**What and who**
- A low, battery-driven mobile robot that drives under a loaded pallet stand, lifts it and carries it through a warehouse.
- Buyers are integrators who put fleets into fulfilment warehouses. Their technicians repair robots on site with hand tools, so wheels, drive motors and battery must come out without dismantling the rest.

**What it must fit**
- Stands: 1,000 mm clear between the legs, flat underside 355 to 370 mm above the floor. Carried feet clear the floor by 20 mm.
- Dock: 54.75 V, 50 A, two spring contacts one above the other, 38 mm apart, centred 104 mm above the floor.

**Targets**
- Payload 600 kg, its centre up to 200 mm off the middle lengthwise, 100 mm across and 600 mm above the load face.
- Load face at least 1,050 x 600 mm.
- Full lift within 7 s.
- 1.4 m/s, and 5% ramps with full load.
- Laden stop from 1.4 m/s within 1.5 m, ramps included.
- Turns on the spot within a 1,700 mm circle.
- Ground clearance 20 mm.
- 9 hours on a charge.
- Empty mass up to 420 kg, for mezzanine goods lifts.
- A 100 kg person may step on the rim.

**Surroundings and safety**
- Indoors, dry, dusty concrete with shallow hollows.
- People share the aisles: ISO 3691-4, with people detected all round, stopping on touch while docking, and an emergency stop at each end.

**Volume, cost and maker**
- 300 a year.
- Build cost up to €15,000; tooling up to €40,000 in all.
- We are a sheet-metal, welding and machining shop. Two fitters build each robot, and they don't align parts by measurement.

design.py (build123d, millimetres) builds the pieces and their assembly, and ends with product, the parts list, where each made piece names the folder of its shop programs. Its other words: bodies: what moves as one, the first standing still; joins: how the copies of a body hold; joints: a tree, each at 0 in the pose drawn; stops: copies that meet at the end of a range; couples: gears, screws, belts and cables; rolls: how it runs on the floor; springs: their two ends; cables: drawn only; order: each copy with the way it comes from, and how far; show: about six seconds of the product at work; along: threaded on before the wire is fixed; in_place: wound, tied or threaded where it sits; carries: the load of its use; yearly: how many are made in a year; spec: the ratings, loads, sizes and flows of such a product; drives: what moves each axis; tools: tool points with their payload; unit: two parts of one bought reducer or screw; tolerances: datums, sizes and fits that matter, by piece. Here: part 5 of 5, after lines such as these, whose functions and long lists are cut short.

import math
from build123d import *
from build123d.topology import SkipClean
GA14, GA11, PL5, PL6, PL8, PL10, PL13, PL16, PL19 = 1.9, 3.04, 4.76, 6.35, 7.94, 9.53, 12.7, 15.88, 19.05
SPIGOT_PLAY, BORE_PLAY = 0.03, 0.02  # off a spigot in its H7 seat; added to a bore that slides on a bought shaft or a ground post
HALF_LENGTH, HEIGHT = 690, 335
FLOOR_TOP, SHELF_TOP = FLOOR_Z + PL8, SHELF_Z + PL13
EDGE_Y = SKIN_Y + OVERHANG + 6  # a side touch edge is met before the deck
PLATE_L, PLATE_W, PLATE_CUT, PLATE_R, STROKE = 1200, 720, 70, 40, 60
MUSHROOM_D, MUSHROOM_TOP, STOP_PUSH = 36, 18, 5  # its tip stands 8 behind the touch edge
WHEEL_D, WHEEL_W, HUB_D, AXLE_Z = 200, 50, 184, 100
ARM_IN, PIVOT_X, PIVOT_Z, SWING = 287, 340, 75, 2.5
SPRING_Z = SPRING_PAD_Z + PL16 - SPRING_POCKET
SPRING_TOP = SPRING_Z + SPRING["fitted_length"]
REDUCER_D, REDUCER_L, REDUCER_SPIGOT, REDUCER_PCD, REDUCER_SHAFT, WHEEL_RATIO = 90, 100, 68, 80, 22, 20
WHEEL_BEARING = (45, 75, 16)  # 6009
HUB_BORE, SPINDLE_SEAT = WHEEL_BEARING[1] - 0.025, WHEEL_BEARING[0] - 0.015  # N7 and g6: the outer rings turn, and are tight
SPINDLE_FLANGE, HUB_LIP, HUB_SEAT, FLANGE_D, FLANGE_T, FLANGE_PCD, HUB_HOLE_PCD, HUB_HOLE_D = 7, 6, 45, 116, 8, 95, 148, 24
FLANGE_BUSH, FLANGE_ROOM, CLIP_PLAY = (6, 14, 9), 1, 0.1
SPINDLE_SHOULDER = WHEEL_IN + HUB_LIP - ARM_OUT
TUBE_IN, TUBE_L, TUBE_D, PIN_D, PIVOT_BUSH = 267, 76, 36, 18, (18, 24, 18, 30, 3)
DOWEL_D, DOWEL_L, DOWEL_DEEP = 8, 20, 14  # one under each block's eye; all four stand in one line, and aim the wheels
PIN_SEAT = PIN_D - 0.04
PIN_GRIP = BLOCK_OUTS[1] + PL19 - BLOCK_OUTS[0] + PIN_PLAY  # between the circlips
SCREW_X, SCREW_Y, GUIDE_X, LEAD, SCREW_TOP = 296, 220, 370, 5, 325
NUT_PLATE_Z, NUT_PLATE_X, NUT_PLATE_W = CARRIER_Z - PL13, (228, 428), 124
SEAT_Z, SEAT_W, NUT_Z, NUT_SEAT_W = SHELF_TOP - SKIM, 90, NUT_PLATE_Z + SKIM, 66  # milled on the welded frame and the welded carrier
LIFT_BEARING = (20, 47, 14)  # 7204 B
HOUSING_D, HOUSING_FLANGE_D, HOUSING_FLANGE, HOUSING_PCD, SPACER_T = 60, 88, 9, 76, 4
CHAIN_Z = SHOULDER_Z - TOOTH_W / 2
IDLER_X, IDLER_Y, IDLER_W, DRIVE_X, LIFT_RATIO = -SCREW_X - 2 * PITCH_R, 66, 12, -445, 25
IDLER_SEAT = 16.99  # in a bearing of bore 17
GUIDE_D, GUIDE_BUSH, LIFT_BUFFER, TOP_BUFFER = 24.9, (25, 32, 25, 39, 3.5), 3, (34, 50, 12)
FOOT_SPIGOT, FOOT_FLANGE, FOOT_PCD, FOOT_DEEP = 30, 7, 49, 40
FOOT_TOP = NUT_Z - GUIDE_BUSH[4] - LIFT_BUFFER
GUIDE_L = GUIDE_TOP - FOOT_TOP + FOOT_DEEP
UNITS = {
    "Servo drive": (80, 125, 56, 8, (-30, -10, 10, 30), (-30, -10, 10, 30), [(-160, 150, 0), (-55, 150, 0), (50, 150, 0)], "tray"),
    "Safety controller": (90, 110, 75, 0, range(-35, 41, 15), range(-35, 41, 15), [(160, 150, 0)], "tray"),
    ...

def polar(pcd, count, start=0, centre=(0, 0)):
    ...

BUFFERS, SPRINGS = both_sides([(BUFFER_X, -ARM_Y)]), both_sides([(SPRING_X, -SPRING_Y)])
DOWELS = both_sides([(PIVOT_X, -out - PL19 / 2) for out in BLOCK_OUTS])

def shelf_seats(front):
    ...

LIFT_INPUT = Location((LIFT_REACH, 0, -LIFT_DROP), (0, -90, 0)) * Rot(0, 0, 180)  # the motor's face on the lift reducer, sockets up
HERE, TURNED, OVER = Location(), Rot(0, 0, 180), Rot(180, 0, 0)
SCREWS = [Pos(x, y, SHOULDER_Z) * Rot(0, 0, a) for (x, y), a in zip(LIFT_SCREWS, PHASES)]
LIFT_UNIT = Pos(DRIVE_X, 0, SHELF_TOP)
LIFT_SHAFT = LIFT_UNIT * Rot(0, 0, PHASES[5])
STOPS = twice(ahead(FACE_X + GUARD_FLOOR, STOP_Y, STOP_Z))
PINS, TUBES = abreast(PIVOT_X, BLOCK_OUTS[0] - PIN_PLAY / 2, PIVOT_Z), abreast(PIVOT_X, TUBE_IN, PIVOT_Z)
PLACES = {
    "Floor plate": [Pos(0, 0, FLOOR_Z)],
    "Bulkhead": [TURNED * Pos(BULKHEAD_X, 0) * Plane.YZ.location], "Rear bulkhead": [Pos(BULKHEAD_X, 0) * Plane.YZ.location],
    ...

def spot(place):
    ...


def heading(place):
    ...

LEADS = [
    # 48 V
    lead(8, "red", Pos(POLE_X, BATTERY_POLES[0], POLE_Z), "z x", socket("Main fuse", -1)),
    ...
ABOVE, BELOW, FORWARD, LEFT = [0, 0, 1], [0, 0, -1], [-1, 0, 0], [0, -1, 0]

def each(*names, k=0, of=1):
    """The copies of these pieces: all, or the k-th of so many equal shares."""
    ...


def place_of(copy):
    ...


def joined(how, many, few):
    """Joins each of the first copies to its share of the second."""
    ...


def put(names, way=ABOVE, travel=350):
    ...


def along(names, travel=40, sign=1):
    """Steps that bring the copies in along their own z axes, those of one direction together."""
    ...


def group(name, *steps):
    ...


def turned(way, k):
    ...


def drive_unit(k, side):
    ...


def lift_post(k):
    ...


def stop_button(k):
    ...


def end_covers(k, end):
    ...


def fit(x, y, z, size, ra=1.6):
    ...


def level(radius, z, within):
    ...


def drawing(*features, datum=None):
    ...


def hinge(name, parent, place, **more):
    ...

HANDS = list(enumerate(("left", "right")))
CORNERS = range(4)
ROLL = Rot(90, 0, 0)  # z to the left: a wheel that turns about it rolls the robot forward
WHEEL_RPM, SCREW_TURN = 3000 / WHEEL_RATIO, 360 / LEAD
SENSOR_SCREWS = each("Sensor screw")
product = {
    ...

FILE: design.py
    # Welds are MIG fillets; those on the covers are stitched and dressed. The lugs are tacked while screwed to the deck or the lift plate.
    # Every metric screw carries a dry nylon locking patch (DIN 267-28), which doesn't craze the lenses and hoods; they are listed as plain screws
    "joins": [
        *joined("weld", each("Bulkhead", "Rear bulkhead", "Bay wall", "Side wall", "Skirt post", "Wheel well"), each("Floor plate")),
        *joined("weld", each("Bay wall"), each("Rear bulkhead", "Bulkhead")), *joined("weld", each("Wheel well"), each("Side wall")), *joined("weld", each("Well cheek"), each("Wheel well")),
        *joined("weld", each("Rear bulkhead", "Bulkhead"), each("Rear shelf", "Front shelf")), *joined("weld", each("Bay wall"), each("Rear shelf", "Front shelf")),
        *joined("weld", each("End wall"), each("Front shelf", "Rear shelf")),
        *[[post, "Front shelf-1" if place_of(post).position.X < 0 else "Rear shelf-1", "weld"] for post in each("Skirt post")],
        *[[wall, other, "weld"] for wall in each("Side wall") for other in each("End wall", "Bulkhead", "Front shelf", "Rear shelf")],
        *[[part, f"End wall-{1 if place_of(part).position.X < 0 else 2}", "weld"] for part in each("Band post", "Deck lug")],
        *joined("weld", each("Pivot tube"), each("Rocker arm")), *joined("weld", each("Spring pad"), each("Rocker arm")),
        *[[cross, side, "weld"] for cross in each("Cross tube") for side in each("Side tube")],
        *joined("weld", each("Nut plate"), each("Side tube")), *joined("weld", each("Tube cap"), each("Side tube")),
        *joined("weld", each("Plate lug"), each("Side tube", "Cross tube")),
        *[[plate, cross, "weld"] for plate in each("Nut plate") for cross in each("Cross tube") if place_of(plate).position.X * place_of(cross).position.X > 0],
        *joined("weld", each("Bumper lip"), each("Front skirt", "Rear skirt")), *joined("weld", each("Soffit"), each("Front band", "Rear band")),
        *joined("press", each("Pivot bush"), each("Pivot tube")), *joined("press", each("Guide bush"), each("Nut plate")), *joined("press", each("Flange bush"), each("Drive flange")),
        *joined("press", each("Pivot dowel"), each("Pivot block")),
        *joined("press", each("Wheel bearing outer"), each("Wheel hub")), *joined("press", each("Lift bearing inner"), each("Ball screw")),
        *joined("clamp", each("Wheel reducer input", "Lift reducer input"), each("Wheel motor rotor", "Lift motor rotor")),
        *joined("snap", each("Pin circlip"), each("Pivot pin")), *joined("snap", each("Spindle circlip"), each("Spindle")), *joined("snap", each("Hub circlip"), each("Wheel hub")),
        *joined("snap", each("Hole plug"), each("Side band", "Right band")), *joined("snap", each("Grommet"), each("End wall")), *joined("snap", each("Side grommet"), each("Side wall")),
        *joined("overmould", each("Tyre"), each("Wheel hub")),
        *joined("magnet", each("Fan filter"), each("Side wall")),
        *joined("glue", each("Lift buffer", "Top buffer"), each("Guide foot", "Stop disc")),
        *joined("glue", each("End touch edge"), each("Bumper lip")), ["Marker window-1", "Sensor bracket-1", "glue"], ["Screen glass-1", "Screen-1", "glue"],
    ],
    "joints": [
        *[joint for k, side in HANDS for centre in [Pos(PLACES["Tyre"][k].position) * ROLL] for joint in (
            hinge(f"{side} rocker", "frame", Pos(TUBES[k].position) * ROLL, range=[-SWING, SWING]),  # the floor sets it: the wheel follows a hollow or a hump of 15
            hinge(f"{side} wheel", f"{side} rocker", centre),
            hinge(f"{side} rotor", f"{side} rocker", Pos(PLACES["Wheel motor"][k].position) * ROLL))],
        *[hinge(f"castor swivel {k + 1}", "frame", PLACES["Castor fork"][k]) for k in CORNERS],
        *[hinge(f"castor wheel {k + 1}", f"castor swivel {k // 2 + 1}", Pos(wheel.position) * ROLL) for k, wheel in enumerate(PLACES["Castor wheel"])],
        {"name": "lift", "type": "slide", "on": "frame", "moves": "carrier", "at": [0, 0, NUT_PLATE_Z], "axis": ABOVE, "range": [0, STROKE]},
        *[hinge(f"screw {k + 1}", "frame", SCREWS[k]) for k in CORNERS],
        *[hinge(f"idler {k + 1}", "frame", PLACES["Idler sprocket"][k]) for k in (0, 1)],
        hinge("lift shaft", "frame", LIFT_SHAFT), hinge("lift rotor", "frame", LIFT_UNIT * LIFT_INPUT),
        *[{"name": f"stop button {k + 1}", "type": "slide", "on": "frame", "moves": f"stop button {k + 1}", "at": spot(STOPS[k]), "axis": heading(STOPS[k] * OVER), "range": [0, STOP_PUSH]} for k in (0, 1)],
    ],
    "stops": [
        {"joint": "lift", "at": 0, "between": ["Guide bush-1", "Lift buffer-1"]}, {"joint": "lift", "at": STROKE, "between": ["Nut plate-1", "Top buffer-1"]},
        *[{"joint": f"{side} rocker", "at": s * SWING, "between": [f"Rocker arm-{k + 1}", buffer]} for k, side in HANDS for s, buffer in zip((1, -1), each("Rocker buffer", k=k, of=2))],
    ],
    "springs": [{"copy": f"Rocker spring-{k + 1}", "from": [f"{side} rocker", [*SPRINGS[k], SPRING_Z]], "to": ["frame", [*SPRINGS[k], SPRING_TOP]]} for k, side in HANDS],
    "couples": [
        *[{"follows": f"{side} rotor", "drive": f"{side} wheel", "ratio": WHEEL_RATIO, "between": each("Wheel reducer input", "Wheel reducer output", k=k, of=2), "unit": True} for k, side in HANDS],
        *[{"follows": f"screw {k + 1}", "drive": "lift", "ratio": -SCREW_TURN, "between": each("Ball screw", "Ball nut", k=k, of=4), "unit": True} for k in CORNERS],
        *[{"follows": f"screw {k + 1}", "drive": "screw 1", "between": [f"Screw sprocket-{k + 1}", "Screw sprocket-1"], "belt": "Chain-1"} for k in CORNERS[1:]],
        {"follows": "lift shaft", "drive": "screw 1", "between": ["Drive sprocket-1", "Screw sprocket-1"], "belt": "Chain-1"},
        *[{"follows": f"idler {k + 1}", "drive": "screw 1", "between": [f"Idler sprocket-{k + 1}", "Screw sprocket-1"], "belt": "Chain-1", "crossed": True} for k in (0, 1)],
        {"follows": "lift rotor", "drive": "lift shaft", "ratio": LIFT_RATIO, "between": ["Lift reducer input-1", "Lift reducer output-1"], "unit": True},
    ],
    "drives": [
        *[{"joint": f"{side} wheel", "by": each("Wheel motor", "Wheel motor rotor", k=k, of=2), "rated": 45, "peak": 130, "speed": 6 * WHEEL_RPM, "brake": True} for k, side in HANDS],
        {"joint": "lift", "by": ["Lift motor-1", "Lift motor rotor-1"], "rated": 12000, "peak": 18000, "speed": 10, "brake": True},  # set by the drive's current limit; motor and gearing could give 32 kN
    ],
    "rolls": {"along": FORWARD, "wheels": [*[[f"{side} wheel", f"Tyre-{k + 1}"] for k, side in HANDS], *[[f"castor wheel {k + 1}", wheel] for k, wheel in enumerate(each("Castor wheel"))]]},
    "tools": [{"on": "Lift plate-1", "at": [0, 0, HEIGHT], "payload_kg": 600}],
    "carries": [{"on": ["Lift plate-1"], "newtons": 5900}],
    "spec": {"size": [2 * HALF_LENGTH, 2 * EDGE_Y, HEIGHT], "grams": 380000, "volts": 48, "watts": 210, "run_hours": 9},
    "tolerances": {
        "Wheel hub": drawing(fit(HUB_BORE / 2, 0, HUB_LIP + WHEEL_BEARING[2], "JS7", 0.8), level(HUB_BORE / 2 + 0.7, HUB_LIP + 2 * WHEEL_BEARING[2] + CLIP_PLAY + 2.65, 0.05), datum=[HUB_BORE / 2 - 2, 0, HUB_LIP]),
        "Spindle": drawing(fit(SPINDLE_SEAT / 2, 0, SPINDLE_SHOULDER + WHEEL_BEARING[2], "js6", 0.8), fit((REDUCER_SPIGOT - SPIGOT_PLAY) / 2, 0, -4, "h7"),
                           level(SPINDLE_SEAT / 2 - 0.6, SPINDLE_SHOULDER + 2 * WHEEL_BEARING[2] + CLIP_PLAY + 1.85, 0.05), datum=[SPINDLE_SEAT / 2 + 2, 0, SPINDLE_SHOULDER]),
        "Drive flange": drawing(fit(-(REDUCER_SHAFT + BORE_PLAY) / 2, 0, 0, "H7"), *[fit(x, y, FLANGE_T / 2, "H7") for x, y in polar(FLANGE_PCD, 6)]),
        "Rocker arm": drawing(fit(0, AXLE_Z, PL16 / 2, "H7")),
        "Pivot tube": drawing(fit(PIVOT_BUSH[1] / 2, 0, TUBE_L / 2, "H7", 0.8)),
        "Pivot block": drawing(fit(0, PIVOT_Z - FLOOR_TOP, PL19 / 2, "H7"), fit(0, DOWEL_DEEP / 2, PL19 / 2, "H7") | {"position": 0.05}),
        "Floor plate": drawing(*[fit(x, y, PL8 / 2, "H7") | {"position": 0.2} for x, y in DOWELS]),
        "Pivot pin": drawing(fit(PIN_SEAT / 2, 0, PIN_GRIP / 2, "h7", 0.8)),
        **{name: drawing(*[fit(x, y, PL13 / 2, "H7") for x, y, _ in shelf_seats(name == "Front shelf")[0][1]]) for name in ("Front shelf", "Rear shelf")},
        "Bearing housing": drawing(fit(LIFT_BEARING[1] / 2, 0, 0, "H7", 0.8), fit((HOUSING_D - SPIGOT_PLAY) / 2, 0, -6, "h7")),
        "Nut plate": drawing(fit(GUIDE_X - SCREW_X + GUIDE_BUSH[1] / 2, 0, PL13 / 2, "H7", 0.8)),
        "Guide foot": drawing(fit((GUIDE_D + BORE_PLAY) / 2, 0, FOOT_TOP - SEAT_Z - FOOT_DEEP / 2, "H7")),
        "Guide post": drawing(fit(GUIDE_D / 2, 0, GUIDE_L / 2, "h6", 0.8)),
        "Motor plate": drawing(fit(0, 0, PL10 / 2, "H7")),
        "Idler stud": drawing(fit(IDLER_SEAT / 2, 0, CHAIN_Z - SHELF_TOP, "h7")),
    },
    # 48 V: battery, 40 Ah, 80 A -> main fuse block -> its 80 A way -> isolator -> fuse panel (red and black, 16 mm2). The power button goes to the battery's own board,
    #   which switches its output on and off, and which takes a charge even when it has cut out. The block's other two ways serve the charging pads, through the
    #   charge contactor (54.75 V, 50 A, 63 A fuse, 16 mm2), and the charging socket (20 A, 25 A fuse, 2.5 mm2). Both are on the battery's side of the isolator:
    #   locked off, it leaves everything behind it dead, charger or not. The panel has the return bar, and its three ways serve the drive contactor, the three servo drives
    #   and the brake chopper (50 A slow fuse; 39 A rated, 66 A for seconds, as each wheel drive is set to draw 30 A at most; orange, 2 x 6 mm2 for 125 C,
    #   2 x 4 mm2 on to the lift), and the two converters (10 A each, 2 x 1.5 mm2).
    # 24 V, 8 A, from its converter (grey): safety controller, scanners (0.5 A), control board (0.6 A), network switch, and the logic of the three drives, which stays alive in a stop.
    # 12 V, 8 A, from its converter (grey): navigation computer (3.8 A), radio. 5 V, 4 A: the computer's USB sockets.
    # Each motor has a servo drive, 25 A and 70 A peak (wheels 20 A and 58 A; the lift is limited to 4 A and 6 A). Its orange lead carries three phases
    #   of 2.5 mm2 (lift: 1.5 mm2) and the 24 V brake; its green lead the encoder. The wheel drives pass both encoder channels on to the safety controller.
    # Violet: CAN from the computer through the drives to the control board, with a stub to the battery's board.
    # Yellow, to the safety controller, 18 inputs: two stop buttons, two scanners, the brake release key and the charging socket's pilot with two each; four touch edges, reset, mirror contact.
    #   Its outputs: quick stop, torque off (two), the brakes' only supply (two), contactor, precharge relay, and the scanners' field set (three), chosen by wheel speed.
    #   Any stop first ramps the motors down at 1 m/s2 under its watch (SS1, IEC 61800-5-2); at standstill torque goes off and the brakes close.
    #   Only a ramp that fails is stopped by the brakes. A stop button also drops the contactor, which closes again once the drives are precharged.
    #   The controller caps reversing at 1 m/s, as braking then unloads the drive wheels.
    #   A plug in the charging socket opens the pilot contacts: torque then stays off on all three drives, so the robot can't leave with the lead.
    #   The fields are shortened for docking only up to 0.05 m/s. From that the robot stops in 6 (3 to switch an edge, 1.5 in 30 ms, 1.3 of ramp);
    #   an end edge gives 8 before a wall meets the stop button, and 12 before anything meets the lip.
    #   The brake release key only asks the controller to free the wheel brakes: torque then stays off, and a stop button or 0.5 m/s closes them again.
    # Blue: Ethernet of scanners, safety controller, computer and radio, at the switch. Black: USB of five cameras, inertial unit and screen, loudspeaker, aerials.
    # White, at the control board: four lights (75 mA each), two fans (85 mA), the charge contactor's coil (125 mA), two lift switches.
    #   Only plugs of one pin-out fit each other's sockets there: supply JST VH 2, outputs JST XH 2, CAN JST XH 3, lift switches Micro-Fit 3.
    # Leads are tied to the guards and to adhesive bases; they are drawn on square runs without their ties and plugs
    "cables": LEADS,
    "order": [
        {"put": each("Floor plate")}, put(each("Bulkhead", "Rear bulkhead")), put(each("Bay wall")), put(each("Front shelf", "Rear shelf")), put(each("Side wall")), put(each("End wall")),
        put(each("Wheel well")), *[put([cheek], turned(LEFT, 1 - k), 20) for k, cheek in enumerate(each("Well cheek"))],
        put(each("Skirt post")), put(each("Band post")), put(each("Deck lug")),
        *along(each("Grommet", "Side grommet"), 20),
        put(each("Battery rail"), [1, 0, 0], 450), *along(each("Rail screw"), 20),
        put(each("Inertial unit")), *along(each("Floor unit screw")[:2], 60),
        *drive_unit(0, "left"), *drive_unit(1, "right"),
        put(each("Castor spacer"), BELOW, 160), *[put(each("Castor plate", "Castor fork", "Castor wheel", k=k, of=4), BELOW, 160) for k in CORNERS], *along(each("Castor bolt"), 50),
        group("motor hatch", {"put": each("Motor hatch")}, put(each("Floor camera bracket"), ABOVE, 20), put(each("Floor camera"), ABOVE, 20), *along(each("Floor unit screw")[2:], 60)),
        put(["@motor hatch"], BELOW, 140), *along(each("Motor hatch screw"), 20),
        *[step for k in CORNERS for step in lift_post(k)],
        group("lift motor", {"put": each("Lift reducer", "Lift reducer output", "Lift reducer input")}, put(each("Lift motor", "Lift motor rotor"), [1, 0, 0], 40), *along(each("Lift motor screw"), 125), *along(each("Lift clamp screw"), 50),
              put(each("Motor plate"), ABOVE, 50), *along(each("Lift reducer screw")), put(each("Drive key"), heading(LIFT_SHAFT * Rot(0, 90, 0)), 20), put(each("Drive sprocket"), ABOVE, 40), *along(each("Set screw"), 20)),
        put(["@lift motor"]), put(each("Idler stud")), *[put(each("Idler bearing", "Idler sprocket", k=k, of=2)) for k in (0, 1)], put(each("Washer")), *along(each("Idler screw"), 70),
        {"put": each("Chain"), "in_place": "opened"}, *along(each("Draw screw"), 100), *along(each("Motor plate screw"), 50),
        put(each("Tray")), *along(each("Tray screw")), *along(each("Side rail standoff", "End rail standoff")),
        *[{"put": [rail], "path": [way, [0, 0, 200]]} for rail, way in zip(each("Chain rail"), ([0, 30, 0], [0, -30, 0], [-30, 0, 0]))], *along(each("Chain rail screw")),
        *along(each("Guard standoff")), put(each("Chain guard", "Sprocket guard")), *along(each("Guard screw")),
        put(each(*UNITS)), *along(each("Unit screw"), 90),
        *along(each("Board standoff")), put(each("Control board")), *along(each("Board screw")),
        *along(each("Fan"), 30), *along(each("Fan screw")), *along(each("Fan filter"), 20), *along(each("Isolator"), 60), *along(each("Switch screw")),
        put(each("Lead clip"), ABOVE, 20), *along(each("Lead clip screw"), 20),
        put(each("Limit bracket")), *along(each("Limit bracket screw")), *along(each("Limit switch"), 50, -1), *along(each("Limit nut"), 26),
        *[step for k in (0, 1) for mine in [lambda *names: each(*names, k=k, of=2)] for step in (
            group(f"scanner {k + 1}", {"put": mine("Scanner bracket")}, put(mine("Scanner"), ABOVE, 50), *along(mine("Scanner screw"))), put([f"@scanner {k + 1}"]), *along(mine("Scanner bracket screw"), 60),
            put(mine("Side touch edge"), turned(LEFT, k), 60), *along(mine("Edge screw")))],
        put(each("Battery"), [1, 0, 0], 450), *along(each("Battery screw"), 20),
        group("charger", {"put": each("Charging block")}, *along(each("Charging pad"), 20, -1), *along(each("Charging screw")[:4]), *along(each("Cable lug"), 20), *along(each("Lug screw"))),
        group("front bay", {"put": ["Bay bracket-1"]}, put(["@charger"], [1, 0, 0], 60), *along(each("Charging screw")[4:])),
        put(["@front bay"], FORWARD, 80), put(["Bay bracket-2"], [1, 0, 0], 80), *along(each("Bay screw"), 20),
        *along(each("Ledge standoff")), *[{"put": [ledge], "path": [[0, 0, 46], turned([-300, 0, 0], k)]} for k, ledge in enumerate(each("Ledge"))], *along(each("Ledge screw"), 20),
        *[group(f"hood {k + 1}", {"put": each("Camera bracket", k=k, of=2)}, *along(each("Camera hood", k=k, of=2), 50), *along(each("Depth camera", k=k, of=2), 50), *along(each("Depth camera screw", k=k, of=2))) for k in (0, 1)],
        group("front sensors", {"put": ["Sensor bracket-1"]}, put(["@hood 1"], LEFT, 20), put(["@hood 2"], turned(LEFT, 1), 20), *along(each("Camera bracket screw"), 15),
              *along(["Marker camera-1", "Wide camera-1", "Aerial-1"], 25, -1), *along(SENSOR_SCREWS[:6], 20), put(each("Marker window"), FORWARD, 10), *stop_button(0)),
        group("rear sensors", {"put": ["Sensor bracket-2"]}, *along(["Loudspeaker-1", "Aerial-2"], 25, -1), *along(SENSOR_SCREWS[6:], 20), *stop_button(1)),
        put(["@front sensors"], FORWARD, 100), put(["@rear sensors"], [1, 0, 0], 100), *along(each("Sensor bracket screw"), 20),
        put(each("Lift buffer")),
        group("carrier", {"put": ["Side tube-1"]}, put(each("Cross tube"), turned(LEFT, 1), 50), put(["Side tube-2"], turned(LEFT, 1), 50), put(each("Nut plate"), BELOW, 30),
              *along(each("Tube cap"), 20), put(each("Plate lug"), ABOVE, 20), *along(each("Guide bush"))),
        # The sprockets are phased so that the four nuts stand level. Nuts and guide feet find their places under the carrier, and are screwed down through it
        put(["@carrier"], ABOVE, 120),
        *along(each("Ball nut screw"), 100), *along(each("Foot screw"), 170),
        *[step for k in CORNERS for step in (group(f"stop {k + 1}", {"put": each("Stop disc", k=k, of=4)}, put(each("Top buffer", k=k, of=4), BELOW, 20)), put([f"@stop {k + 1}"], ABOVE, 30))],
        *along(each("Stop screw")),
        group("left skirt", {"put": each("Left skirt")}, put(each("Screen", "Screen glass"), LEFT, 40), *along(each("Screen screw")), *along(each("Screen nut"), 20)),
        put(["@left skirt"], LEFT, 100), put(each("Right skirt"), turned(LEFT, 1), 100),
        *[put([band], turned(LEFT, k), 100) for k, band in enumerate(each("Side band", "Right band"))], *along(each("Hole plug"), 20),
        *end_covers(0, "front"), *end_covers(1, "rear"), *along(each("Cover screw"), 20),
        put(each("Deck"), ABOVE, 50), *along(each("Deck screw")), put(each("Lift plate"), ABOVE, 50), *along(each("Plate screw")),
    ],
    "show": [
        {"light": True, "seconds": 0.4}, {"move": {"roll": 700}, "seconds": 1.5}, {"move": {"lift": STROKE}, "seconds": 1.5},
        {"move": {"roll": 1400}, "seconds": 1.5}, {"move": {"lift": 0}, "seconds": 1.2},
    ],
}
